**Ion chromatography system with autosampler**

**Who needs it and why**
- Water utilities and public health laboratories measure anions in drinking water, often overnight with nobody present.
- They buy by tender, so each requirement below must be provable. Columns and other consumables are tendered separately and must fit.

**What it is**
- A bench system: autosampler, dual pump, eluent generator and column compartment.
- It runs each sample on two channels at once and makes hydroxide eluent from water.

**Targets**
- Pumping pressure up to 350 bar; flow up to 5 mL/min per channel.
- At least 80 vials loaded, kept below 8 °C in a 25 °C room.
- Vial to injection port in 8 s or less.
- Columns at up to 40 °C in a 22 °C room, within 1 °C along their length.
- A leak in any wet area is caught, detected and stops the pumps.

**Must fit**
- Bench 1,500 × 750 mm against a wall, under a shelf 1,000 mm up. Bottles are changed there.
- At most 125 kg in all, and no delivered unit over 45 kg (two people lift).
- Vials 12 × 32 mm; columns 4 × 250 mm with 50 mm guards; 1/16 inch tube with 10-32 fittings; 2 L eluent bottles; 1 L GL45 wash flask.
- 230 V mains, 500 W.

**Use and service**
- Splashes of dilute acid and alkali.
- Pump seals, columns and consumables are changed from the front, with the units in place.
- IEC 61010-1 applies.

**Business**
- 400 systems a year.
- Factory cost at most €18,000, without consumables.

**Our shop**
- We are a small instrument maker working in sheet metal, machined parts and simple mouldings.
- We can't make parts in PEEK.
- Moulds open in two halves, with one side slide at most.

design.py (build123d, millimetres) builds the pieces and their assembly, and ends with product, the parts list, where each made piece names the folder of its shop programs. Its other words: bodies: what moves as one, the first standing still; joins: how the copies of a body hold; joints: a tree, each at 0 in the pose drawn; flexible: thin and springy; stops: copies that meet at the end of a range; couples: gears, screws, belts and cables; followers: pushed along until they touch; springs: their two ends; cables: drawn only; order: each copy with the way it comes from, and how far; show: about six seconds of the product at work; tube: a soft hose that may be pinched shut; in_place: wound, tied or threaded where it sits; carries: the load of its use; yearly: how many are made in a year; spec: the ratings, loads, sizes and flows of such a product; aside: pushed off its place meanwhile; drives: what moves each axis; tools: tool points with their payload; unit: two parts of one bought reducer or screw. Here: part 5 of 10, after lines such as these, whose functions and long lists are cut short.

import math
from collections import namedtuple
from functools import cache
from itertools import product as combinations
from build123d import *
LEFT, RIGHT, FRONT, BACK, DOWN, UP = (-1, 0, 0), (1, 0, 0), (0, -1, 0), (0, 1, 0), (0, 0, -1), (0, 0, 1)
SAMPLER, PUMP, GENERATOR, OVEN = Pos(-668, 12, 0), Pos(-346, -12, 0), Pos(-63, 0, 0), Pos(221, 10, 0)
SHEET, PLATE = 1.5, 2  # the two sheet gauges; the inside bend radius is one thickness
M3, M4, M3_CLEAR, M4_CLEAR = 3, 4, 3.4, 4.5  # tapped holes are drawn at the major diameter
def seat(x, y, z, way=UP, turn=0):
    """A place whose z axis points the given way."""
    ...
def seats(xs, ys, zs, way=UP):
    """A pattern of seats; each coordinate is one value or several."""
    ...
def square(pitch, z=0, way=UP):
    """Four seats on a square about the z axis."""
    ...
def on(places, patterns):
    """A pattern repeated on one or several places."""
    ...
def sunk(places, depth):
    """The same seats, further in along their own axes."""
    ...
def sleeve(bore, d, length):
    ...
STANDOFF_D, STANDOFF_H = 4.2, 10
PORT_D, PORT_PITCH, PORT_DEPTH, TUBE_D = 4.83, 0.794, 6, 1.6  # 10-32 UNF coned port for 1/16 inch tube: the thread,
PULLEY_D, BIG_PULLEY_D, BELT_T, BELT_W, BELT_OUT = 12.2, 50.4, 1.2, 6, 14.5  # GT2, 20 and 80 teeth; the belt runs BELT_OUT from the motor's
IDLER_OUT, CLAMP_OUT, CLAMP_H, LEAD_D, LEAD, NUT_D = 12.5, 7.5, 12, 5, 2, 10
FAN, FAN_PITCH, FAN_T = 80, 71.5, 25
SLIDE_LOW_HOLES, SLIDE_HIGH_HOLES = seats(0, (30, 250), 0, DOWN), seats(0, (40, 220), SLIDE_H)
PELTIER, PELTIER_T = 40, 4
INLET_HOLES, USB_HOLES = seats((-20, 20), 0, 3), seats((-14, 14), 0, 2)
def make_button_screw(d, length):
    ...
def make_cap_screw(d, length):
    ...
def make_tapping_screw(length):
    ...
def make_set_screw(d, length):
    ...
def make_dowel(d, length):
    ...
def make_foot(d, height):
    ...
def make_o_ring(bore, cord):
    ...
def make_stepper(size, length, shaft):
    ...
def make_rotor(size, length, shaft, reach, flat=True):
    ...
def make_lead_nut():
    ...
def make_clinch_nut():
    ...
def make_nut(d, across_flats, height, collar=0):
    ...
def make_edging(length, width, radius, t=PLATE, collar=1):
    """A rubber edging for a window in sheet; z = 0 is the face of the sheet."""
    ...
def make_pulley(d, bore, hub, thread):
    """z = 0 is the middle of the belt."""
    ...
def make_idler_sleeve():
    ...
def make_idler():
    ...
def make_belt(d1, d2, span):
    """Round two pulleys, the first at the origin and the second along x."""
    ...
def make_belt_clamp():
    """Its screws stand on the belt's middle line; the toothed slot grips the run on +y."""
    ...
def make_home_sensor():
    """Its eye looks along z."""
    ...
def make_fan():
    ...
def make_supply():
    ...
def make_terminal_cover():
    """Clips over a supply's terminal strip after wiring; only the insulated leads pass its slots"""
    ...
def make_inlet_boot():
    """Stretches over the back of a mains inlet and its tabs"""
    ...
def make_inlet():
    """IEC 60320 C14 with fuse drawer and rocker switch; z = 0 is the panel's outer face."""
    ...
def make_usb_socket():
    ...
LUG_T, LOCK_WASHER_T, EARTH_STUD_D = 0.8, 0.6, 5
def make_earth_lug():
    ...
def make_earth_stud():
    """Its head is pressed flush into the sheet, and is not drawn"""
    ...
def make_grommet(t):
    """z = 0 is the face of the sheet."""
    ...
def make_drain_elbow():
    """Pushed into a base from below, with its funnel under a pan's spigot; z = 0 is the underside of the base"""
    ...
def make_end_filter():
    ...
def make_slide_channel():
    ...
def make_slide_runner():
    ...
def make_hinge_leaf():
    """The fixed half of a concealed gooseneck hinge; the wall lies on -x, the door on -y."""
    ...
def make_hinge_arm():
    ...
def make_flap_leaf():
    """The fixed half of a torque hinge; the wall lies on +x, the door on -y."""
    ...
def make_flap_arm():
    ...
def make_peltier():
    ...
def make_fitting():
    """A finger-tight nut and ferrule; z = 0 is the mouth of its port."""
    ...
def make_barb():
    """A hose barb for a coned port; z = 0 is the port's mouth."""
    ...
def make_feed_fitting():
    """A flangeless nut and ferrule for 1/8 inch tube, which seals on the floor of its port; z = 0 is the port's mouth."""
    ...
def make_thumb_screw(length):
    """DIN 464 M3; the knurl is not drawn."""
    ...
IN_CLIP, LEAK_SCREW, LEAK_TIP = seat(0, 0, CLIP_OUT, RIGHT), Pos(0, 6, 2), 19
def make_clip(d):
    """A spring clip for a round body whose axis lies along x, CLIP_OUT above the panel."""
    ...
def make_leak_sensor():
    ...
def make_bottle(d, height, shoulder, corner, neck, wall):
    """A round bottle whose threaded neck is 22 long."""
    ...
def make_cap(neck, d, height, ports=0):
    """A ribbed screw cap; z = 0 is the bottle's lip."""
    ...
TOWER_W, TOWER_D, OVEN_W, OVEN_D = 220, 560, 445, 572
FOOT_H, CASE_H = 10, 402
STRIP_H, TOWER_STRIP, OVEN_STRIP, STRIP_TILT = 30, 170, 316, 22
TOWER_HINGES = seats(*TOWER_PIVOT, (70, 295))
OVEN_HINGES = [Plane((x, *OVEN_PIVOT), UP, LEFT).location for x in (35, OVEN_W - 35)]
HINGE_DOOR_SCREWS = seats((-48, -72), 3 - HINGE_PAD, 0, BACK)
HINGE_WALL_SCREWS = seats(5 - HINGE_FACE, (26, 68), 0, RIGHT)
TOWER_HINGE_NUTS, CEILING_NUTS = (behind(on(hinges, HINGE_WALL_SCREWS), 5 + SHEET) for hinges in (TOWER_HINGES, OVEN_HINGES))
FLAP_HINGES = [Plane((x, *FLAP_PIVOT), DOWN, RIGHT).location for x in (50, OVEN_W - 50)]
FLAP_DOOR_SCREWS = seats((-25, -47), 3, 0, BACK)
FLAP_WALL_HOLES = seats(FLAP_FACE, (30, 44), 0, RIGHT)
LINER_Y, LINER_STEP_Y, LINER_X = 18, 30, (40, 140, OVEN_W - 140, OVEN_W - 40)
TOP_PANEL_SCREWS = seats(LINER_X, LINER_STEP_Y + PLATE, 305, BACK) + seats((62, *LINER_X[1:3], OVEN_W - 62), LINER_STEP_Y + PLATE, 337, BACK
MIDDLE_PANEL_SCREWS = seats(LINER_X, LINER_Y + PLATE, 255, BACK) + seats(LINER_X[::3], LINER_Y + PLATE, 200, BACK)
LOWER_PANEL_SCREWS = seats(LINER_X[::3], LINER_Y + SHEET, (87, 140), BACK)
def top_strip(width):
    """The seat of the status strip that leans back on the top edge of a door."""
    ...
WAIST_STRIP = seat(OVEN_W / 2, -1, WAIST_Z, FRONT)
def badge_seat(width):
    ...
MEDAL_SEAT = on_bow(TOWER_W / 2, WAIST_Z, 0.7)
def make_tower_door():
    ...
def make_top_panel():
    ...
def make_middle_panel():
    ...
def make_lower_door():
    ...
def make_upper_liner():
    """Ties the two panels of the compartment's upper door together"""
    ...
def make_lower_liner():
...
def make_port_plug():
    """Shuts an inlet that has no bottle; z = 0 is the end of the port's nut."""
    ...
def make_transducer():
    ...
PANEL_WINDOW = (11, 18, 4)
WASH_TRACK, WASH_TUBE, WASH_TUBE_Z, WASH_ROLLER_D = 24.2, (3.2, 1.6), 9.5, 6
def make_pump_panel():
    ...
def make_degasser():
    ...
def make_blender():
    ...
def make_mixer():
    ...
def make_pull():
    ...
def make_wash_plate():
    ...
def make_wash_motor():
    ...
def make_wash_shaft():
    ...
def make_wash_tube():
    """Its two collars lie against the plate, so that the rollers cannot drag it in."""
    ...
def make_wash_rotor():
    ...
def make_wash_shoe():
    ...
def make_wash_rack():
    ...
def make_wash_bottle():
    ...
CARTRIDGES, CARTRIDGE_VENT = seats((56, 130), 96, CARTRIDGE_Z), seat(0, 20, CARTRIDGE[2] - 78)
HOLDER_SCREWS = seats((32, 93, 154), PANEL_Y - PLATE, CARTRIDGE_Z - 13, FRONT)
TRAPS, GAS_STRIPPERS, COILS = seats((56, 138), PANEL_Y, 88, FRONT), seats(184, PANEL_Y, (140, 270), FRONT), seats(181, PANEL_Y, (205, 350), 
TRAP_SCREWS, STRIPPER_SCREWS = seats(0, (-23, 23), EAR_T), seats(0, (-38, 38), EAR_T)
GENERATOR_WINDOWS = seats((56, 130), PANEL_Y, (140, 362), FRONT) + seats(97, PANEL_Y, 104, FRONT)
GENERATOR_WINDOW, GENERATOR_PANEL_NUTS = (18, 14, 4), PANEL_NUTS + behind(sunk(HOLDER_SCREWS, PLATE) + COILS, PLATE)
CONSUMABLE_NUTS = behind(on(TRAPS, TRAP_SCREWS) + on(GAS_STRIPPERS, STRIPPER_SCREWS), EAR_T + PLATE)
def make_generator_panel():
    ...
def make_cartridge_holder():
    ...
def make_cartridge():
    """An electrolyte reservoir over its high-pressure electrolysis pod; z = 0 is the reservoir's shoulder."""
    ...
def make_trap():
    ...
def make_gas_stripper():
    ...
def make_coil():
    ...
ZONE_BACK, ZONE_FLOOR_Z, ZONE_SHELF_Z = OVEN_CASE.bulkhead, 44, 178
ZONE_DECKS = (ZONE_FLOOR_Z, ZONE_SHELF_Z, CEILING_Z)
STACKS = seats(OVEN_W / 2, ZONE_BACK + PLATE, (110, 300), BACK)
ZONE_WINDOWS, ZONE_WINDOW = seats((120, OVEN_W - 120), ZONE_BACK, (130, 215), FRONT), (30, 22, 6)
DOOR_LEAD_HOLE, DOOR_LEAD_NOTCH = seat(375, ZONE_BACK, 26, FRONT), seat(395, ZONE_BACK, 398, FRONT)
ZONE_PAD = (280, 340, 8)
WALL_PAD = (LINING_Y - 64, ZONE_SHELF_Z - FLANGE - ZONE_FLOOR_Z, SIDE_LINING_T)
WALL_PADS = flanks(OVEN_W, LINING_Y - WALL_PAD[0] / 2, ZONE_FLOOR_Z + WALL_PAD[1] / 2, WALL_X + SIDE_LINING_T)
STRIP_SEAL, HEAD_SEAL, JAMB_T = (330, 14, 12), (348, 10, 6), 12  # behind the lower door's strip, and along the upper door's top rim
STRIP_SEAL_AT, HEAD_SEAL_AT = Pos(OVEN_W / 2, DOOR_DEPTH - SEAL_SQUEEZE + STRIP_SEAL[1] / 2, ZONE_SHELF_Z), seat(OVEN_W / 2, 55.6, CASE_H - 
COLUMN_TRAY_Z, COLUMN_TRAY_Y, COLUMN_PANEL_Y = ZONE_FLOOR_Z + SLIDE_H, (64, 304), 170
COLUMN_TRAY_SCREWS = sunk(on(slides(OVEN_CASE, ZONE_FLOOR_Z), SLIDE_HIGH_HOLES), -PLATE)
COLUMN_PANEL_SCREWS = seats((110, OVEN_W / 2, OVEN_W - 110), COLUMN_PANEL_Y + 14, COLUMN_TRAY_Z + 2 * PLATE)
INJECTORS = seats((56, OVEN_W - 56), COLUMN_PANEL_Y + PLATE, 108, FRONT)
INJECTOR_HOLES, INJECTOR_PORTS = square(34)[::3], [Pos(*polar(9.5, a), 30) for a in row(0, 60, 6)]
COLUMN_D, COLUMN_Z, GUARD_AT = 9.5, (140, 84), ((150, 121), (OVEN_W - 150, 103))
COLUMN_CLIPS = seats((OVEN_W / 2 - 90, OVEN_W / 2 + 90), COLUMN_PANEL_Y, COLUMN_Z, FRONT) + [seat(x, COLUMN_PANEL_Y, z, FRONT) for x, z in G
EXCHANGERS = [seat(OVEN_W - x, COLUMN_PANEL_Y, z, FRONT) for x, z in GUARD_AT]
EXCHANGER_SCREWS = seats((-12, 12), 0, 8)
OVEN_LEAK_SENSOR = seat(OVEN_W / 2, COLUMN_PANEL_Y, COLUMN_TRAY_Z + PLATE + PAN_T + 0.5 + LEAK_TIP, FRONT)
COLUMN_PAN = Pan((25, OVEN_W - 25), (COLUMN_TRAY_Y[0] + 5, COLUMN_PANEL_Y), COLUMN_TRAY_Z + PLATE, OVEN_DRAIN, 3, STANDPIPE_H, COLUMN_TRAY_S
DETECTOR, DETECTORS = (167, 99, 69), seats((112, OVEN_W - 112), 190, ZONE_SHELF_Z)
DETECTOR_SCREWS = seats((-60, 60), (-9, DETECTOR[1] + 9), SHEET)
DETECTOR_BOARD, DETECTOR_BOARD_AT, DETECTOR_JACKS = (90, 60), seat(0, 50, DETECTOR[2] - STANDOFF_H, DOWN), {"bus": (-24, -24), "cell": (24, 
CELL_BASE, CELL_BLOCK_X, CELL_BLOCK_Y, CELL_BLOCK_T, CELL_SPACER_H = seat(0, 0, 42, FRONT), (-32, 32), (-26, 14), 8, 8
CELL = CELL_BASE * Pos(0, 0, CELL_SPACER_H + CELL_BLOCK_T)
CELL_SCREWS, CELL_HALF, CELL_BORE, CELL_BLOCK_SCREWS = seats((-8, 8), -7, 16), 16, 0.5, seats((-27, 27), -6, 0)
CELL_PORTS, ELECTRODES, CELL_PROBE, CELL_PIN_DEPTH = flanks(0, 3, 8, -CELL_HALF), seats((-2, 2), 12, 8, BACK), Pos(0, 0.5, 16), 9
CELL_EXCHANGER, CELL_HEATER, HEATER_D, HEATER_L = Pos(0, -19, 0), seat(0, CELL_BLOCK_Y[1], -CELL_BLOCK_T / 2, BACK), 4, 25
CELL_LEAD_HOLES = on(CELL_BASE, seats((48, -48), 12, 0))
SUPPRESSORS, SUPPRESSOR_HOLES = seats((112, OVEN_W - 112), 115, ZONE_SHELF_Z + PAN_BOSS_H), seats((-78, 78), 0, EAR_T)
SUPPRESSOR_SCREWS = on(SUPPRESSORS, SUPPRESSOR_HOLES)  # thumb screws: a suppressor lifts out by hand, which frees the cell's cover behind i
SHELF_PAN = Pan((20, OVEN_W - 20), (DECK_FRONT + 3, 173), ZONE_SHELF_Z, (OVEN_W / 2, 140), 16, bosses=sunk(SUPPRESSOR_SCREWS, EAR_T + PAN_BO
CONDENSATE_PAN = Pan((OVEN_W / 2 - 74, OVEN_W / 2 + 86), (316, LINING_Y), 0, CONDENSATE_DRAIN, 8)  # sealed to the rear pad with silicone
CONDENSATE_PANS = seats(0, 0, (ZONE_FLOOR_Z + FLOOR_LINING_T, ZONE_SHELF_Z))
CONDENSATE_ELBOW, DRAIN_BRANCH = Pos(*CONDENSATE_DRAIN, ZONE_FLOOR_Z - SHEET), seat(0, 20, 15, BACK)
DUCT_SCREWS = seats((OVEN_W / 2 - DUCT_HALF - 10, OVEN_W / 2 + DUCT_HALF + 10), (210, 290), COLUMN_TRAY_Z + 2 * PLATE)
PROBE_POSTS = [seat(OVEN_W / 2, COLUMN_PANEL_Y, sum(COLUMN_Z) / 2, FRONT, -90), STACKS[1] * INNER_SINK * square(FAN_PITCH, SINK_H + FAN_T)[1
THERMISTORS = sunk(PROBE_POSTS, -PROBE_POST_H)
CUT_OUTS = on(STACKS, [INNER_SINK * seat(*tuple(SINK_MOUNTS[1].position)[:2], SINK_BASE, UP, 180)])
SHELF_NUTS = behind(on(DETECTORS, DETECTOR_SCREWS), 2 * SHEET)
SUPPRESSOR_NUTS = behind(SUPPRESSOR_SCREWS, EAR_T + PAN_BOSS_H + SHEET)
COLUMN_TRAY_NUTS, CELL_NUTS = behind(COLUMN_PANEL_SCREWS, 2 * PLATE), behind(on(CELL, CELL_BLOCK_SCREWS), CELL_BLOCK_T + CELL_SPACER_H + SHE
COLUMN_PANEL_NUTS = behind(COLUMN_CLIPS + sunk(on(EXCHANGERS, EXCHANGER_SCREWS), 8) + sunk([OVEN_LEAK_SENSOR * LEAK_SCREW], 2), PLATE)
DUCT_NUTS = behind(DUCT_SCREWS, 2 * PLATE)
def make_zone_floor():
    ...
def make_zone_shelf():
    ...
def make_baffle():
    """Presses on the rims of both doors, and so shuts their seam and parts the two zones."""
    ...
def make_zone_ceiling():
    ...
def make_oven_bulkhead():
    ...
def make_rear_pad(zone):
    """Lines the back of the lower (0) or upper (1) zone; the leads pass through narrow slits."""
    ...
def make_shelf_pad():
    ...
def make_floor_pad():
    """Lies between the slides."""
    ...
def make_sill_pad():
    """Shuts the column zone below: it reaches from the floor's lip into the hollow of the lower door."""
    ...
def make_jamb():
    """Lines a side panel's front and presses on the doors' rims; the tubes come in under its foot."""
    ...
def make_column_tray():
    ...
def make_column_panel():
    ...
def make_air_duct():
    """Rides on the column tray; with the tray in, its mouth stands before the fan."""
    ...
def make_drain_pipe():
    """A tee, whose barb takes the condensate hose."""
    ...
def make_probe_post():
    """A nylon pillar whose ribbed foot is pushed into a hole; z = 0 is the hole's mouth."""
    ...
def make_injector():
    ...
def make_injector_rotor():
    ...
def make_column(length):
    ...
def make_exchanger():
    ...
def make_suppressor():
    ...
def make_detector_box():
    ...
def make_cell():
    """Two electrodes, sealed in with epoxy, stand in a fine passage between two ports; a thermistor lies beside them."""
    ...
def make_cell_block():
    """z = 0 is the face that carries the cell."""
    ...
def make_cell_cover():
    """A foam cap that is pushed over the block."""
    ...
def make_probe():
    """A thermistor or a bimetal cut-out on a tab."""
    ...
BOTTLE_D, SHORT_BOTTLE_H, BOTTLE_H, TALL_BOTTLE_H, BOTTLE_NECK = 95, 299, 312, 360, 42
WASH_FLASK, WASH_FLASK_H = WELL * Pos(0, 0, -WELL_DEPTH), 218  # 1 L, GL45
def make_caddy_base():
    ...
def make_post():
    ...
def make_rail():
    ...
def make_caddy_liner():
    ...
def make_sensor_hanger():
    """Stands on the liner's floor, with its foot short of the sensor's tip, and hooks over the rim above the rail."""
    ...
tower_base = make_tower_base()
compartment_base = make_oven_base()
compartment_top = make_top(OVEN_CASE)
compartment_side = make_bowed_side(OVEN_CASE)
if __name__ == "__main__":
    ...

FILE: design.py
    sampler_left_side = make_sampler_side()
    sampler_right_side = make_sampler_side(right=True)
    tower_rear_panel = make_rear_panel(TOWER_CASE)
    compartment_rear_panel = make_rear_panel(OVEN_CASE)
    sampler_rear_panel = make_rear_panel(SAMPLER_CASE)
    left_bay_wall = make_inner_wall(TOWER_CASE, BAY_BACK, [CEILING_Z])
    right_bay_wall = make_inner_wall(TOWER_CASE, BAY_BACK, [CEILING_Z], right=True)
    left_zone_wall = make_inner_wall(OVEN_CASE, ZONE_BACK, ZONE_DECKS)
    right_zone_wall = make_inner_wall(OVEN_CASE, ZONE_BACK, ZONE_DECKS, right=True)
    bay_ceiling = make_bay_ceiling()
    drip_tray = make_drip_tray()
    zone_floor = make_zone_floor()
    zone_shelf = make_zone_shelf()
    zone_ceiling = make_zone_ceiling()
    compartment_bulkhead = make_oven_bulkhead()
    sampler_bulkhead = make_sampler_bulkhead()
    plinth = make_plinth()
    sampler_deck = make_sampler_deck()
    sled = make_sled()
    pump_panel = make_pump_panel()
    generator_panel = make_generator_panel()
    cartridge_holder = make_cartridge_holder()
    column_tray = make_column_tray()
    column_panel = make_column_panel()
    detector_box = make_detector_box()
    tower_door = make_tower_door()
    top_door_panel = make_top_panel()
    middle_door_panel = make_middle_panel()
    lower_door = make_lower_door()
    upper_door_liner = make_upper_liner()
    lower_door_liner = make_lower_liner()
    door_pad = make_pad(*DOOR_FOAM)
    zone_pad = make_pad(*ZONE_PAD)
    lower_rear_pad = make_rear_pad(0)
    upper_rear_pad = make_rear_pad(1)
    shelf_pad = make_shelf_pad()
    floor_pad = make_floor_pad()
    sill_pad = make_sill_pad()
    wall_pad = make_pad(*WALL_PAD)
    strip_seal = make_pad(*STRIP_SEAL)
    head_seal = make_pad(*HEAD_SEAL)
    jamb = make_jamb()
    lower_door_pad = make_lower_door_pad()
    heat_spacer = make_spacer()
    cell_block = make_cell_block()
    cell_cover = make_cell_cover()
    cell_spacer = sleeve(3.2, 7, CELL_SPACER_H)
    cell_heater = make_dowel(HEATER_D, HEATER_L)
    cell_thermistor = make_dowel(1.96, CELL_PIN_DEPTH + 1)
    bed_pad = make_bed_pad()
    collar_pad = make_bed_pad(lowest=True)
    baffle = make_baffle()
    badge = make_badge()
    medallion = make_medal()
    sampler_badge = make_sampler_badge()
    caddy_badge = make_badge()
    tower_overlay = make_overlay(TOWER_STRIP)
    compartment_overlay = make_overlay(OVEN_STRIP)
    status_key_mat = make_status_mat()
    key_mat = make_key_mat()
    status_board = make_board(*STATUS_BOARD)
    key_board = make_board(*KEY_BOARD, KEY_BOARD_HOLES)
    five_axis_drive_board = make_board(*DRIVE_BOARD, board_holes(DRIVE_BOARD))
    two_axis_drive_board = make_board(*DRIVE_BOARD, board_holes(DRIVE_BOARD))
    sampler_board = make_board(*POWER_BOARD, board_holes(POWER_BOARD))
    pump_board = make_board(*POWER_BOARD, board_holes(POWER_BOARD))
    generator_board = make_board(*POWER_BOARD, board_holes(POWER_BOARD))
    compartment_board = make_board(*POWER_BOARD, board_holes(POWER_BOARD))
    detector_board = make_board(*DETECTOR_BOARD, board_holes(DETECTOR_BOARD))
    sampler_door = make_sampler_door()
    sill = make_sill()
    plinth_front = make_plinth_front()
    hood = make_hood()
    syringe_housing = make_syringe_housing()
    window_pane = make_pane()
    keypad_panel = make_keypad_panel()
    bottle_well = make_well()
    heat_sink = make_sink()
    cold_block = make_cold_block()
    tray_bed = make_tray_bed()
    vial_tray = make_tray()
    tray_grid = make_tray_grid()
    port_stand = make_port_stand()
    injection_port = make_port(cup=False)
    flush_port = make_port(cup=True)
    gantry_frame = make_gantry_frame()
    y_motor_bracket = make_y_motor_bracket()
    z_frame = make_z_frame()
    x_rod = make_guide_rod(ROD_D, X_ROD_L, M4)

    y_rod = make_guide_rod(ROD_D, Y_ROD_Y[1] - Y_ROD_Y[0], M4)
    slide_rod = make_guide_rod(SLIDE_ROD_D, SLIDE_ROD_L, M3)
    syringe_rod = make_guide_rod(SLIDE_ROD_D, SYRINGE_ROD_L, M3)
    x_carriage = make_x_carriage()
    y_carriage = make_y_carriage()
    arm_end = make_arm_end()
    z_slide = make_z_slide()
    stripper_foot = make_stripper_foot()
    needle_guard = sleeve(TUBE_D + 0.4, GUARD_D, GUARD_L)
    foot_spring = make_spring(FOOT_SPRING)
    syringe_frame = make_syringe_frame()
    syringe_shelf = make_syringe_shelf()
    syringe_carriage = make_syringe_carriage()
    pump_housing = make_pump_housing()
    motor_plate = make_side_plate(motor=True)
    bearing_plate = make_side_plate(motor=False)
    camshaft = make_camshaft()
    primary_cam = make_cam(0)
    secondary_cam = make_cam(1)
    spring_sleeve = make_spring_sleeve()
    crosshead_bush = make_crosshead_bush()
    piston_magnet = make_magnet()
    luer_barb = make_luer_barb()
    luer_socket = make_luer_socket()
    port_plug = make_port_plug()
    crosshead = make_crosshead()
    piston_spring = make_spring(PISTON_SPRING)
    wash_housing = make_wash_housing()
    primary_head = make_primary_head()
    secondary_head = make_secondary_head()
    priming_knob = make_priming_knob()
    sled_pull = make_pull()
    wash_pump_plate = make_wash_plate()
    wash_rotor = make_wash_rotor()
    wash_shoe = make_wash_shoe()
    wash_bottle_rack = make_wash_rack()
    cell_body = make_cell()
    caddy_base = make_caddy_base()
    caddy_post = make_post()
    caddy_rail = make_rail()
    caddy_liner = make_caddy_liner()
    sensor_hanger = make_sensor_hanger()
    home_flag = make_home_flag()
    drip_pan = make_pan(SLED_PAN)
    column_pan = make_pan(COLUMN_PAN)
    shelf_pan = make_pan(SHELF_PAN)
    deck_drip_pan = make_pan(DECK_PAN)
    drain_elbow = make_drain_elbow()
    drain_pipe = make_drain_pipe()
    condensate_pan = make_pan(CONDENSATE_PAN)
    air_duct = make_air_duct()
    probe_post = make_probe_post()
    thumb_screw = make_thumb_screw(12)
    syringe_pan = make_pan(SYRINGE_PAN)
    lead_collar = make_edging(*LEAD_COLLAR, SHEET, LEAD_COLLAR_H)
    tray_pad = make_tray_pad()
    tray_jacket = make_tray_jacket()
    tray_spacer = sleeve(3.2, 6, TRAY_FOAM_T)
    x_chain_end = make_chain_end(X_CHAIN)
    y_chain_end = make_chain_end(Y_CHAIN)
    x_chain_bracket = make_x_chain_bracket()
    y_chain_bracket = make_y_chain_bracket()
    chain_trough = make_chain_trough()
    clinch_nut = make_clinch_nut()
    nut_m3 = make_nut(M3, 5.5, 2.4)
    nut_m5 = make_nut(EARTH_STUD_D, 8, 4.7)
    lock_nut_m3 = make_nut(M3, 5.5, 2.4, collar=1.6)
    pump_edging = make_edging(*PANEL_WINDOW)
    generator_edging = make_edging(*GENERATOR_WINDOW)
    zone_edging = make_edging(*ZONE_WINDOW)
    flat_edging = make_edging(*FLAT_WINDOW)
    tall_edging = make_edging(*TALL_WINDOW)
    door_bumper = make_foot(10, 2)
    door_interlock = make_interlock()
    interlock_tongue = make_tongue()
    terminal_cover = make_terminal_cover()
    inlet_boot = make_inlet_boot()
    hose_barb = make_barb()
    wash_o_ring = make_o_ring(*WASH_RING)
    stem_o_ring = make_o_ring(*STEM_RING)
    wash_tube = make_wash_tube()
    thermal_cut_out = make_probe()
    rubber_foot = make_foot(20, FOOT_H)
    tall_foot = make_foot(22, SAMPLER_FOOT)
    caddy_foot = make_foot(10, 3)
    tray_pin = make_tray_pin()
    standoff = sleeve(M3, STANDOFF_D, STANDOFF_H)
    short_standoff = sleeve(M3, STANDOFF_D, SHEET + KEY_MAT_T)
    power_supply = make_supply()
    fan = make_fan()
    mains_inlet = make_inlet()
    usb_socket = make_usb_socket()
    earth_lug = make_earth_lug()
    earth_stud_piece = make_earth_stud()
    slide_channel = make_slide_channel()
    slide_runner = make_slide_runner()
    hinge_leaf = make_hinge_leaf()
    hinge_arm = make_hinge_arm()
    flap_leaf = make_flap_leaf()
    flap_arm = make_flap_arm()
    peltier_module = make_peltier()
    home_sensor = make_home_sensor()
    leak_sensor = make_leak_sensor()
    thermistor = make_probe()
    tube_fitting = make_fitting()
    feed_fitting = make_feed_fitting()
    arm_motor_stator = make_stepper(17, 34, 5)
    arm_motor_rotor = make_rotor(17, 34, 5, 20)
    z_motor_stator = make_stepper(11, 32, LEAD_D)
    z_motor_rotor = make_rotor(11, 32, LEAD_D, 112, flat=False)
    z_motor_nut = make_lead_nut()
    syringe_motor_stator = make_stepper(17, 34, LEAD_D)
    syringe_motor_rotor = make_rotor(17, 34, LEAD_D, 92, flat=False)
    syringe_motor_nut = make_lead_nut()
    pump_motor_stator = make_stepper(23, 56, 6.35)
    pump_motor_rotor = make_rotor(23, 56, 6.35, 21)
    arm_pulley = make_pulley(PULLEY_D, 5, 16, M3)
    pump_pinion = make_pulley(PULLEY_D, 6.35, 16, M3)
    pump_pulley = make_pump_pulley()
    idler_sleeve = make_idler_sleeve()
    idler = make_idler()
    x_belt = make_belt(PULLEY_D, PULLEY_D, X_BELT_SPAN)
    y_belt = make_belt(PULLEY_D, PULLEY_D, Y_BELT_SPAN)
    pump_belt = make_belt(BIG_PULLEY_D, PULLEY_D, PUMP_BELT_SPAN)
    belt_clamp = make_belt_clamp()
    bushing = sleeve(ROD_D + 0.05, BUSH_D + 0.05, BUSH_L)
    bumper = make_o_ring(ROD_D - 0.5, 3)
    toothed_washer = sleeve(EARTH_STUD_D + 0.3, 10, LOCK_WASHER_T)
    long_grommet = make_grommet(PLATE)
    grommet = make_grommet(SHEET)
    end_filter = make_end_filter()
    washer_m3 = sleeve(3.2, 7, 0.5)
    needle = make_needle()
    thin_nut_m10 = make_nut(PORT_THREAD, 16, 5)
    vial = make_vial()
    power_key = make_power_key()
    display = make_display()
    syringe_valve = make_syringe_valve()
    syringe_valve_rotor = make_syringe_valve_rotor()
    syringe_barrel = make_barrel()
    syringe_plunger = make_plunger()
    wash_flask = make_bottle(101, WASH_FLASK_H, 68, 22, 45, 3)
    flask_cap = make_cap(45, 54, 26, 1)
    eluent_bottle = make_bottle(BOTTLE_D, BOTTLE_H, 17, 14, BOTTLE_NECK, 1.5)
    blue_cap = make_cap(BOTTLE_NECK, 54, 26, 0)
    short_bottle = make_bottle(BOTTLE_D, SHORT_BOTTLE_H, 17, 14, BOTTLE_NECK, 1.5)
    grey_cap = make_cap(BOTTLE_NECK, 50, 28, 0)
    tall_bottle = make_bottle(BOTTLE_D, TALL_BOTTLE_H, 17, 14, BOTTLE_NECK, 1.5)
    feed_cap = make_cap(BOTTLE_NECK, 50, 28, 2)
    cam_bearing_inner = sleeve(SHAFT_D, 16, SHAFT_BEARING[1])
    cam_bearing_outer = sleeve(16.1, *SHAFT_BEARING)
    roller = sleeve(ROLLER_PIN, ROLLER_D, ROLLER_W)
    roller_pin = make_dowel(ROLLER_PIN, 14)
    piston = make_piston()
    piston_seal = make_seal()
    seal_washer = sleeve(5.3, 15, SEAL_WASHER_T)
    weep_bush = make_weep_bush()
    support_ring = sleeve(PISTON_D + 0.05, 8, 2)
    inlet_check_valve = make_check_valve()
    outlet_check_valve = make_check_valve()
    pressure_transducer = make_transducer()
    vacuum_degasser = make_degasser()
    proportioning_valve = make_blender()
    mixer = make_mixer()
    mixer_clip = make_clip(14)
    column_clip = make_clip(COLUMN_D)
    wash_motor = make_wash_motor()
    wash_motor_shaft = make_wash_shaft()
    wash_pin = make_dowel(3, 14)
    wash_roller = sleeve(3.05, WASH_ROLLER_D, 5)
    electrode = make_dowel(1.96, 12)
    seal_wash_bottle = make_wash_bottle()
    cartridge = make_cartridge()
    trap_column = make_trap()
    gas_stripper = make_gas_stripper()
    back_pressure_coil = make_coil()
    injection_valve = make_injector()
    injection_valve_rotor = make_injector_rotor()
    column = make_column(250)
    guard_column = make_column(50)
    heat_exchanger = make_exchanger()
    suppressor = make_suppressor()
    button_screw_m3x6 = make_button_screw(3, 6)
    button_screw_m3x5 = make_button_screw(3, 5)
    button_screw_m3x8 = make_button_screw(3, 8)
    cap_screw_m3x16 = make_cap_screw(3, 16)
    button_screw_m3x30 = make_button_screw(M3, 30)
    cap_screw_m3x25 = make_cap_screw(M3, 25)
    button_screw_m3x12 = make_button_screw(3, 12)
    button_screw_m3x20 = make_button_screw(3, 20)
    tapping_screw_2_9x9_5 = make_tapping_screw(9.5)
    set_screw_m4x5 = make_set_screw(4, 5)
    button_screw_m3x10 = make_button_screw(3, 10)
    button_screw_m4x8 = make_button_screw(4, 8)
    set_screw_m3x4 = make_set_screw(3, 4)
    set_screw_m4x20 = make_set_screw(4, 20)
    cap_screw_m4x50 = make_cap_screw(4, 50)
    set_screw_m3x8 = make_set_screw(3, 8)
    button_screw_m3x16 = make_button_screw(3, 16)
    button_screw_m3x25 = make_button_screw(3, 25)
    cap_screw_m4x16 = make_cap_screw(4, 16)
    cap_screw_m2_5x6 = make_cap_screw(2.5, 6)
    cap_screw_m3x12 = make_cap_screw(3, 12)
    button_screw_m4x10 = make_button_screw(4, 10)

    assembly = Compound(children=[
        # Thermal compartment
        OVEN * compartment_base,  # Compartment base-1
        *[p * clinch_nut for p in on(OVEN, base_nuts(OVEN_CASE, ZONE_BACK))],  # Clinch nut
        *[p * rubber_foot for p in on(OVEN, feet(OVEN_CASE, FOOT_H))],  # Rubber foot
        *[p * standoff for p in on(OVEN, posts(OVEN_BOARDS[0], DRIVE_BOARD))],  # Standoff
        *[p * standoff for p in on(OVEN, posts(OVEN_BOARDS[1], POWER_BOARD))],  # Standoff
        OVEN * OVEN_BOARDS[0] * two_axis_drive_board,  # Two-axis drive board-1
        *[p * button_screw_m3x6 for p in on(OVEN, on(OVEN_BOARDS[0], board_holes(DRIVE_BOARD)))],  # Button screw M3x6
        OVEN * OVEN_BOARDS[1] * compartment_board,  # Compartment board-1
        *[p * button_screw_m3x6 for p in on(OVEN, on(OVEN_BOARDS[1], board_holes(POWER_BOARD)))],  # Button screw M3x6
        OVEN * seat(OVEN_W / 2, 236, FOOT_H + PLATE, UP, 90) * zone_pad,  # Zone pad-1
        OVEN * Pos(*OVEN_DRAIN, FOOT_H) * drain_elbow,  # Drain elbow-1
        OVEN * left_zone_wall,  # Left zone wall-1
        OVEN * right_zone_wall,  # Right zone wall-1
        *[p * button_screw_m3x6 for p in on(OVEN, wall_feet(OVEN_CASE, ZONE_BACK))],  # Button screw M3x6
        OVEN * zone_floor,  # Zone floor-1
        *[p * clinch_nut for p in on(OVEN, deck_nuts(OVEN_CASE, ZONE_BACK, ZONE_FLOOR_Z))],  # Clinch nut
        *[p * slide_channel for p in on(OVEN, slides(OVEN_CASE, ZONE_FLOOR_Z))],  # Slide channel
        *[p * slide_runner for p in on(OVEN, slides(OVEN_CASE, ZONE_FLOOR_Z))],  # Slide runner
        *[p * button_screw_m3x5 for p in on(OVEN, on(slides(OVEN_CASE, ZONE_FLOOR_Z - SHEET), SLIDE_LOW_HOLES))],  # Button screw M3x5
        *[p * button_screw_m3x6 for p in on(OVEN, deck_screws(OVEN_CASE, ZONE_BACK, ZONE_FLOOR_Z))],  # Button screw M3x6
        OVEN * floor_pad,  # Floor pad-1
        OVEN * Pos(*OVEN_DRAIN, FOOT_H + PLATE) * drain_pipe,  # Drain pipe-1
        OVEN * CONDENSATE_ELBOW * drain_elbow,  # Drain elbow-2
        *[p * wall_pad for p in on(OVEN, WALL_PADS)],  # Wall pad
        OVEN * sill_pad,  # Sill pad-1
        OVEN * compartment_bulkhead,  # Compartment bulkhead-1
        *[p * clinch_nut for p in on(OVEN, bulkhead_nuts(OVEN_CASE))],  # Clinch nut
        *[p * zone_edging for p in on(OVEN, ZONE_WINDOWS)],  # Zone edging
        OVEN * DOOR_LEAD_HOLE * long_grommet,  # Long grommet-1
        OVEN * lower_rear_pad,  # Lower rear pad-1
        OVEN * upper_rear_pad,  # Upper rear pad-1
        *[p * heat_sink for p in on(OVEN, STACKS)],  # Heat sink
        *[p * button_screw_m3x8 for p in on(OVEN, sunk(on(STACKS, SINK_MOUNTS), -PLATE))],  # Button screw M3x8
        *[p * peltier_module for p in on(OVEN, sunk(STACKS, PELTIER_T))],  # Peltier module
        *[p * heat_spacer for p in on(OVEN, on(STACKS, [COLD_SIDE]))],  # Heat spacer
        *[p * heat_sink for p in on(OVEN, on(STACKS, [INNER_SINK]))],  # Heat sink
        *[p * cap_screw_m3x25 for p in on(OVEN, on(on(STACKS, [INNER_SINK]), SINK_CLEARS))],  # Cap screw M3x25
        *[p * fan for p in on(OVEN, on(STACKS, STACK_FANS))],  # Fan
        *[p * button_screw_m3x30 for p in on(OVEN, on(STACKS, SINK_FAN_SCREWS + [INNER_SINK * SINK_FAN_SCREWS[0]]))],  # Button screw M3x30
        *[p * button_screw_m3x30 for p in on(OVEN, on(STACKS, [INNER_SINK * SINK_FAN_SCREWS[1]]))],  # Button screw M3x30
        *[p * probe_post for p in on(OVEN, PROBE_POSTS)],  # Probe post
        *[p * thermistor for p in on(OVEN, THERMISTORS)],  # Thermistor
        *[p * thermal_cut_out for p in on(OVEN, CUT_OUTS)],  # Thermal cut-out
        *[p * button_screw_m3x6 for p in on(OVEN, sunk(THERMISTORS, -2))],  # Button screw M3x6
        *[p * condensate_pan for p in on(OVEN, CONDENSATE_PANS)],  # Condensate pan
        *[p * button_screw_m3x6 for p in on(OVEN, sunk(CUT_OUTS, -2))],  # Button screw M3x6
        OVEN * column_tray,  # Column tray-1
        *[p * clinch_nut for p in on(OVEN, COLUMN_TRAY_NUTS)],  # Clinch nut
        *[p * button_screw_m3x6 for p in on(OVEN, COLUMN_TRAY_SCREWS)],  # Button screw M3x6
        OVEN * column_pan,  # Column pan-1
        OVEN * column_panel,  # Column panel-1
        *[p * clinch_nut for p in on(OVEN, COLUMN_PANEL_NUTS)],  # Clinch nut
        OVEN * INJECTORS[0] * injection_valve,  # Injection valve-1
        OVEN * INJECTORS[0] * injection_valve_rotor,  # Injection valve rotor-1
        OVEN * INJECTORS[1] * injection_valve,  # Injection valve-2
        OVEN * INJECTORS[1] * injection_valve_rotor,  # Injection valve rotor-2
        *[p * button_screw_m3x6 for p in on(OVEN, sunk(on(INJECTORS, INJECTOR_HOLES), -PLATE))],  # Button screw M3x6
        *[p * column_clip for p in on(OVEN, COLUMN_CLIPS)],  # Column clip
        *[p * button_screw_m3x6 for p in on(OVEN, sunk(COLUMN_CLIPS, -2))],  # Button screw M3x6
        *[p * heat_exchanger for p in on(OVEN, EXCHANGERS)],  # Heat exchanger
        *[p * button_screw_m3x12 for p in on(OVEN, on(EXCHANGERS, EXCHANGER_SCREWS))],  # Button screw M3x12
        OVEN * OVEN_LEAK_SENSOR * leak_sensor,  # Leak sensor-1
        *[p * button_screw_m3x6 for p in on(OVEN, [OVEN_LEAK_SENSOR * LEAK_SCREW])],  # Button screw M3x6
        *[p * column for p in on(OVEN, on(seats(OVEN_W / 2, COLUMN_PANEL_Y, COLUMN_Z, FRONT), [IN_CLIP]))],  # Column
        *[p * guard_column for p in on(OVEN, on(COLUMN_CLIPS[4:], [IN_CLIP]))],  # Guard column
        *[p * button_screw_m3x6 for p in on(OVEN, COLUMN_PANEL_SCREWS)],  # Button screw M3x6
        OVEN * air_duct,  # Air duct-1
        *[p * clinch_nut for p in on(OVEN, DUCT_NUTS)],  # Clinch nut
        *[p * button_screw_m3x6 for p in on(OVEN, DUCT_SCREWS)],  # Button screw M3x6
        OVEN * zone_shelf,  # Zone shelf-1
        *[p * clinch_nut for p in on(OVEN, deck_nuts(OVEN_CASE, ZONE_BACK, ZONE_SHELF_Z) + SHELF_NUTS)],  # Clinch nut
        OVEN * baffle,  # Baffle-1
        OVEN * STRIP_SEAL_AT * strip_seal,  # Strip seal-1
        OVEN * shelf_pan,  # Shelf pan-1
        *[p * suppressor for p in on(OVEN, SUPPRESSORS)],  # Suppressor
        *[p * clinch_nut for p in on(OVEN, SUPPRESSOR_NUTS)],  # Clinch nut
        *[p * thumb_screw for p in on(OVEN, SUPPRESSOR_SCREWS)],  # Thumb screw
        OVEN * DETECTORS[0] * detector_box,  # Detector box-1
        *[p * clinch_nut for p in on(OVEN * DETECTORS[0], CELL_NUTS)],  # Clinch nut
        *[p * grommet for p in on(OVEN * DETECTORS[0], CELL_LEAD_HOLES)],  # Grommet
        *[p * standoff for p in on(OVEN * DETECTORS[0], posts(DETECTOR_BOARD_AT, DETECTOR_BOARD))],  # Standoff
        OVEN * DETECTORS[0] * DETECTOR_BOARD_AT * detector_board,  # Detector board-1
        *[p * button_screw_m3x6 for p in on(OVEN * DETECTORS[0], on(DETECTOR_BOARD_AT, board_holes(DETECTOR_BOARD)))],  # Button screw M3x6
        OVEN * DETECTORS[0] * CELL * cell_body,  # Cell body-1
        *[p * button_screw_m3x20 for p in on(OVEN * DETECTORS[0], on(CELL, CELL_SCREWS))],  # Button screw M3x20
        *[p * electrode for p in on(OVEN * DETECTORS[0], on(CELL, sunk(ELECTRODES, CELL_PIN_DEPTH)))],  # Electrode
        *[p * tube_fitting for p in on(OVEN * DETECTORS[0], on(CELL, CELL_PORTS))],  # Tube fitting
        OVEN * DETECTORS[0] * CELL * CELL_PROBE * Pos(0, 0, -CELL_PIN_DEPTH) * cell_thermistor,  # Cell thermistor-1
        OVEN * DETECTORS[0] * CELL * cell_block,  # Cell block-1
        OVEN * DETECTORS[0] * CELL * CELL_HEATER * Pos(0, 0, -HEATER_L) * cell_heater,  # Cell heater-1
        OVEN * DETECTORS[0] * CELL * CELL_EXCHANGER * heat_exchanger,  # Heat exchanger-3
        *[p * button_screw_m3x12 for p in on(OVEN * DETECTORS[0], on(CELL * CELL_EXCHANGER, EXCHANGER_SCREWS))],  # Button screw M3x12
        *[p * cell_spacer for p in on(OVEN * DETECTORS[0], on(CELL_BASE, CELL_BLOCK_SCREWS))],  # Cell spacer
        *[p * button_screw_m3x20 for p in on(OVEN * DETECTORS[0], on(CELL, CELL_BLOCK_SCREWS))],  # Button screw M3x20
        OVEN * DETECTORS[0] * CELL * cell_cover,  # Cell cover-1
        OVEN * DETECTORS[1] * detector_box,  # Detector box-2
        *[p * clinch_nut for p in on(OVEN * DETECTORS[1], CELL_NUTS)],  # Clinch nut
        *[p * grommet for p in on(OVEN * DETECTORS[1], CELL_LEAD_HOLES)],  # Grommet
        *[p * standoff for p in on(OVEN * DETECTORS[1], posts(DETECTOR_BOARD_AT, DETECTOR_BOARD))],  # Standoff
        OVEN * DETECTORS[1] * DETECTOR_BOARD_AT * detector_board,  # Detector board-2
        *[p * button_screw_m3x6 for p in on(OVEN * DETECTORS[1], on(DETECTOR_BOARD_AT, board_holes(DETECTOR_BOARD)))],  # Button screw M3x6
        OVEN * DETECTORS[1] * CELL * cell_body,  # Cell body-2
        *[p * button_screw_m3x20 for p in on(OVEN * DETECTORS[1], on(CELL, CELL_SCREWS))],  # Button screw M3x20
        *[p * electrode for p in on(OVEN * DETECTORS[1], on(CELL, sunk(ELECTRODES, CELL_PIN_DEPTH)))],  # Electrode
        *[p * tube_fitting for p in on(OVEN * DETECTORS[1], on(CELL, CELL_PORTS))],  # Tube fitting
        OVEN * DETECTORS[1] * CELL * CELL_PROBE * Pos(0, 0, -CELL_PIN_DEPTH) * cell_thermistor,  # Cell thermistor-2
        OVEN * DETECTORS[1] * CELL * cell_block,  # Cell block-2
        OVEN * DETECTORS[1] * CELL * CELL_HEATER * Pos(0, 0, -HEATER_L) * cell_heater,  # Cell heater-2
        OVEN * DETECTORS[1] * CELL * CELL_EXCHANGER * heat_exchanger,  # Heat exchanger-4
        *[p * button_screw_m3x12 for p in on(OVEN * DETECTORS[1], on(CELL * CELL_EXCHANGER, EXCHANGER_SCREWS))],  # Button screw M3x12
        *[p * cell_spacer for p in on(OVEN * DETECTORS[1], on(CELL_BASE, CELL_BLOCK_SCREWS))],  # Cell spacer
        *[p * button_screw_m3x20 for p in on(OVEN * DETECTORS[1], on(CELL, CELL_BLOCK_SCREWS))],  # Button screw M3x20
        OVEN * DETECTORS[1] * CELL * cell_cover,  # Cell cover-2
        *[p * button_screw_m3x6 for p in on(OVEN, on(DETECTORS, DETECTOR_SCREWS))],  # Button screw M3x6
        OVEN * shelf_pad,  # Shelf pad-1
        *[p * button_screw_m3x6 for p in on(OVEN, deck_screws(OVEN_CASE, ZONE_BACK, ZONE_SHELF_Z))],  # Button screw M3x6
        OVEN * upper_door_liner,  # Upper door liner-1
        OVEN * top_door_panel,  # Top door panel-1
        OVEN * middle_door_panel,  # Middle door panel-1

        *[p * tapping_screw_2_9x9_5 for p in on(OVEN, TOP_PANEL_SCREWS + MIDDLE_PANEL_SCREWS)],  # Tapping screw 2.9x9.5
        OVEN * seat(OVEN_W / 2, LINER_Y + PLATE, 222, BACK) * door_pad,  # Door pad-1
        OVEN * badge_seat(OVEN_W) * badge,  # Badge-1
        OVEN * top_strip(OVEN_W) * compartment_overlay,  # Compartment overlay-1
        OVEN * top_strip(OVEN_W) * status_key_mat,  # Status key mat-1
        OVEN * top_strip(OVEN_W) * Pos(0, 0, -STATUS_MAT_T - BOARD_T) * status_board,  # Status board-1
        *[p * hinge_leaf for p in on(OVEN, OVEN_HINGES)],  # Hinge leaf
        *[p * hinge_arm for p in on(OVEN, OVEN_HINGES)],  # Hinge arm
        *[p * tapping_screw_2_9x9_5 for p in on(OVEN, on(OVEN_HINGES, HINGE_DOOR_SCREWS))],  # Tapping screw 2.9x9.5
        OVEN * zone_ceiling,  # Zone ceiling-1
        *[p * clinch_nut for p in on(OVEN, deck_nuts(OVEN_CASE, ZONE_BACK, CEILING_Z) + CEILING_NUTS)],  # Clinch nut
        *[p * button_screw_m3x8 for p in on(OVEN, on(OVEN_HINGES, HINGE_WALL_SCREWS))],  # Button screw M3x8
        OVEN * seat(OVEN_W / 2, 236, CEILING_Z, UP, 90) * zone_pad,  # Zone pad-2
        *[p * button_screw_m3x6 for p in on(OVEN, deck_screws(OVEN_CASE, ZONE_BACK, CEILING_Z))],  # Button screw M3x6
        OVEN * lower_door,  # Lower door-1
        OVEN * lower_door_liner,  # Lower door liner-1
        *[p * tapping_screw_2_9x9_5 for p in on(OVEN, LOWER_PANEL_SCREWS)],  # Tapping screw 2.9x9.5
        OVEN * lower_door_pad,  # Lower door pad-1
        OVEN * WAIST_STRIP * compartment_overlay,  # Compartment overlay-2
        OVEN * WAIST_STRIP * status_key_mat,  # Status key mat-2
        OVEN * WAIST_STRIP * Pos(0, 0, -STATUS_MAT_T - BOARD_T) * status_board,  # Status board-2
        *[p * flap_leaf for p in on(OVEN, FLAP_HINGES)],  # Flap leaf
        *[p * flap_arm for p in on(OVEN, FLAP_HINGES)],  # Flap arm
        *[p * tapping_screw_2_9x9_5 for p in on(OVEN, on(FLAP_HINGES, FLAP_DOOR_SCREWS))],  # Tapping screw 2.9x9.5
        *[p * button_screw_m3x6 for p in on(OVEN, sunk(on(FLAP_HINGES, FLAP_WALL_HOLES), -PLATE))],  # Button screw M3x6
        OVEN * compartment_rear_panel,  # Compartment rear panel-1
        *[p * clinch_nut for p in on(OVEN, rear_nuts(OVEN_CASE))],  # Clinch nut
        *[p * earth_stud_piece for p in on(OVEN, earth_stud(OVEN_CASE))],  # Earth stud
        *[p * power_supply for p in on(OVEN, rear_places(OVEN_CASE).supplies)],  # Power supply
        *[p * button_screw_m3x6 for p in on(OVEN, supply_screws(OVEN_CASE))],  # Button screw M3x6
        *[p * terminal_cover for p in on(OVEN, rear_places(OVEN_CASE).supplies)],  # Terminal cover
        OVEN * rear_places(OVEN_CASE).fan * fan,  # Fan-5
        *[p * button_screw_m3x30 for p in on(OVEN, fan_screws(OVEN_CASE))],  # Button screw M3x30
        *[p * nut_m3 for p in on(OVEN, on(rear_places(OVEN_CASE).fan, square(FAN_PITCH, FAN_T)))],  # Nut M3
        OVEN * rear_places(OVEN_CASE).lug * Pos(0, 0, -LOCK_WASHER_T) * toothed_washer,  # Toothed washer-1
        OVEN * rear_places(OVEN_CASE).lug * earth_lug,  # Earth lug-1
        OVEN * rear_places(OVEN_CASE).lug * Pos(0, 0, LUG_T) * nut_m5,  # Nut M5-1
        OVEN * rear_places(OVEN_CASE).inlet * mains_inlet,  # Mains inlet-1
        *[p * button_screw_m3x6 for p in on(OVEN, on(rear_places(OVEN_CASE).inlet, INLET_HOLES))],  # Button screw M3x6
        OVEN * rear_places(OVEN_CASE).inlet * inlet_boot,  # Inlet boot-1
        OVEN * rear_places(OVEN_CASE).usb * usb_socket,  # USB socket-1
        *[p * button_screw_m3x6 for p in on(OVEN, on(rear_places(OVEN_CASE).usb, USB_HOLES))],  # Button screw M3x6
        *[p * button_screw_m3x6 for p in on(OVEN, heel_screws(OVEN_CASE))],  # Button screw M3x6
        OVEN * compartment_top,  # Compartment top-1
        *[p * clinch_nut for p in on(OVEN, top_nuts(OVEN_CASE))],  # Clinch nut
        OVEN * HEAD_SEAL_AT * head_seal,  # Head seal-1
        OVEN * compartment_side,  # Compartment side-1
        OVEN * seat(SHEET, 228, 206, RIGHT) * zone_pad,  # Zone pad-3
        OVEN * Pos(OVEN_W - SHEET, 0, 0) * compartment_side,  # Compartment side-2
        OVEN * seat(OVEN_W - SHEET, 228, 206, LEFT) * zone_pad,  # Zone pad-4
        *[p * jamb for p in on(OVEN, seats((SHEET, OVEN_W - SHEET - JAMB_T), 0, 0))],  # Jamb
        *[p * button_screw_m3x6 for p in on(OVEN, side_screws(OVEN_CASE))],  # Button screw M3x6
        # Generator tower
        GENERATOR * tower_base,  # Tower base-1
        *[p * clinch_nut for p in on(GENERATOR, base_nuts(TOWER_CASE, BAY_BACK))],  # Clinch nut
        *[p * rubber_foot for p in on(GENERATOR, feet(TOWER_CASE, FOOT_H))],  # Rubber foot
        GENERATOR * Pos(*TOWER_DRAIN, FOOT_H) * drain_elbow,  # Drain elbow-3
        *[p * slide_channel for p in on(GENERATOR, slides(TOWER_CASE, FOOT_H + PLATE))],  # Slide channel
        *[p * slide_runner for p in on(GENERATOR, slides(TOWER_CASE, FOOT_H + PLATE))],  # Slide runner
        *[p * button_screw_m3x6 for p in on(GENERATOR, on(slides(TOWER_CASE, FOOT_H), SLIDE_LOW_HOLES))],  # Button screw M3x6
        GENERATOR * left_bay_wall,  # Left bay wall-1
        GENERATOR * right_bay_wall,  # Right bay wall-1
        *[p * clinch_nut for p in on(GENERATOR, TOWER_HINGE_NUTS)],  # Clinch nut
        *[p * button_screw_m3x6 for p in on(GENERATOR, wall_feet(TOWER_CASE, BAY_BACK))],  # Button screw M3x6
        GENERATOR * sled,  # Sled-1
        *[p * clinch_nut for p in on(GENERATOR, SLED_NUTS)],  # Clinch nut
        *[p * standoff for p in on(GENERATOR, posts(SLED_POWER, POWER_BOARD))],  # Standoff
        GENERATOR * SLED_POWER * generator_board,  # Generator board-1
        *[p * button_screw_m3x6 for p in on(GENERATOR, on(SLED_POWER, board_holes(POWER_BOARD)))],  # Button screw M3x6
        *[p * button_screw_m3x6 for p in on(GENERATOR, SLED_SCREWS)],  # Button screw M3x6
        GENERATOR * drip_tray,  # Drip tray-1
        *[p * button_screw_m3x6 for p in on(GENERATOR, DRIP_SCREWS)],  # Button screw M3x6
        GENERATOR * drip_pan,  # Drip pan-1
        GENERATOR * generator_panel,  # Generator panel-1
        *[p * clinch_nut for p in on(GENERATOR, GENERATOR_PANEL_NUTS)],  # Clinch nut
        *[p * clinch_nut for p in on(GENERATOR, CONSUMABLE_NUTS)],  # Clinch nut
        *[p * generator_edging for p in on(GENERATOR, GENERATOR_WINDOWS)],  # Generator edging
        GENERATOR * cartridge_holder,  # Cartridge holder-1
        *[p * button_screw_m3x6 for p in on(GENERATOR, HOLDER_SCREWS)],  # Button screw M3x6
        *[p * trap_column for p in on(GENERATOR, TRAPS)],  # Trap column
        *[p * button_screw_m3x8 for p in on(GENERATOR, on(TRAPS, TRAP_SCREWS))],  # Button screw M3x8
        *[p * gas_stripper for p in on(GENERATOR, GAS_STRIPPERS)],  # Gas stripper
        *[p * button_screw_m3x8 for p in on(GENERATOR, on(GAS_STRIPPERS, STRIPPER_SCREWS))],  # Button screw M3x8
        *[p * back_pressure_coil for p in on(GENERATOR, COILS)],  # Back-pressure coil
        *[p * button_screw_m3x6 for p in on(GENERATOR, sunk(COILS, -2))],  # Button screw M3x6
        GENERATOR * LEAK_SENSOR * leak_sensor,  # Leak sensor-2
        *[p * button_screw_m3x6 for p in on(GENERATOR, [LEAK_SENSOR * LEAK_SCREW])],  # Button screw M3x6
        *[p * cartridge for p in on(GENERATOR, CARTRIDGES)],  # Cartridge
        *[p * button_screw_m3x6 for p in on(GENERATOR, PANEL_SCREWS)],  # Button screw M3x6
        GENERATOR * bay_ceiling,  # Bay ceiling-1
        *[p * clinch_nut for p in on(GENERATOR, deck_nuts(TOWER_CASE, BAY_BACK, CEILING_Z))],  # Clinch nut
        *[p * button_screw_m3x6 for p in on(GENERATOR, deck_screws(TOWER_CASE, BAY_BACK, CEILING_Z))],  # Button screw M3x6
        GENERATOR * tower_door,  # Tower door-1
        GENERATOR * badge_seat(TOWER_W) * badge,  # Badge-2
        GENERATOR * MEDAL_SEAT * medallion,  # Medallion-1
        GENERATOR * top_strip(TOWER_W) * tower_overlay,  # Tower overlay-1
        GENERATOR * top_strip(TOWER_W) * status_key_mat,  # Status key mat-3
        GENERATOR * top_strip(TOWER_W) * Pos(0, 0, -STATUS_MAT_T - BOARD_T) * status_board,  # Status board-3
        *[p * hinge_leaf for p in on(GENERATOR, TOWER_HINGES)],  # Hinge leaf
        *[p * hinge_arm for p in on(GENERATOR, TOWER_HINGES)],  # Hinge arm
        *[p * tapping_screw_2_9x9_5 for p in on(GENERATOR, on(TOWER_HINGES, HINGE_DOOR_SCREWS))],  # Tapping screw 2.9x9.5
        *[p * button_screw_m3x8 for p in on(GENERATOR, on(TOWER_HINGES, HINGE_WALL_SCREWS))],  # Button screw M3x8
        GENERATOR * tower_rear_panel,  # Tower rear panel-1
        *[p * clinch_nut for p in on(GENERATOR, rear_nuts(TOWER_CASE))],  # Clinch nut
        *[p * earth_stud_piece for p in on(GENERATOR, earth_stud(TOWER_CASE))],  # Earth stud
        *[p * power_supply for p in on(GENERATOR, rear_places(TOWER_CASE).supplies)],  # Power supply
        *[p * button_screw_m3x6 for p in on(GENERATOR, supply_screws(TOWER_CASE))],  # Button screw M3x6
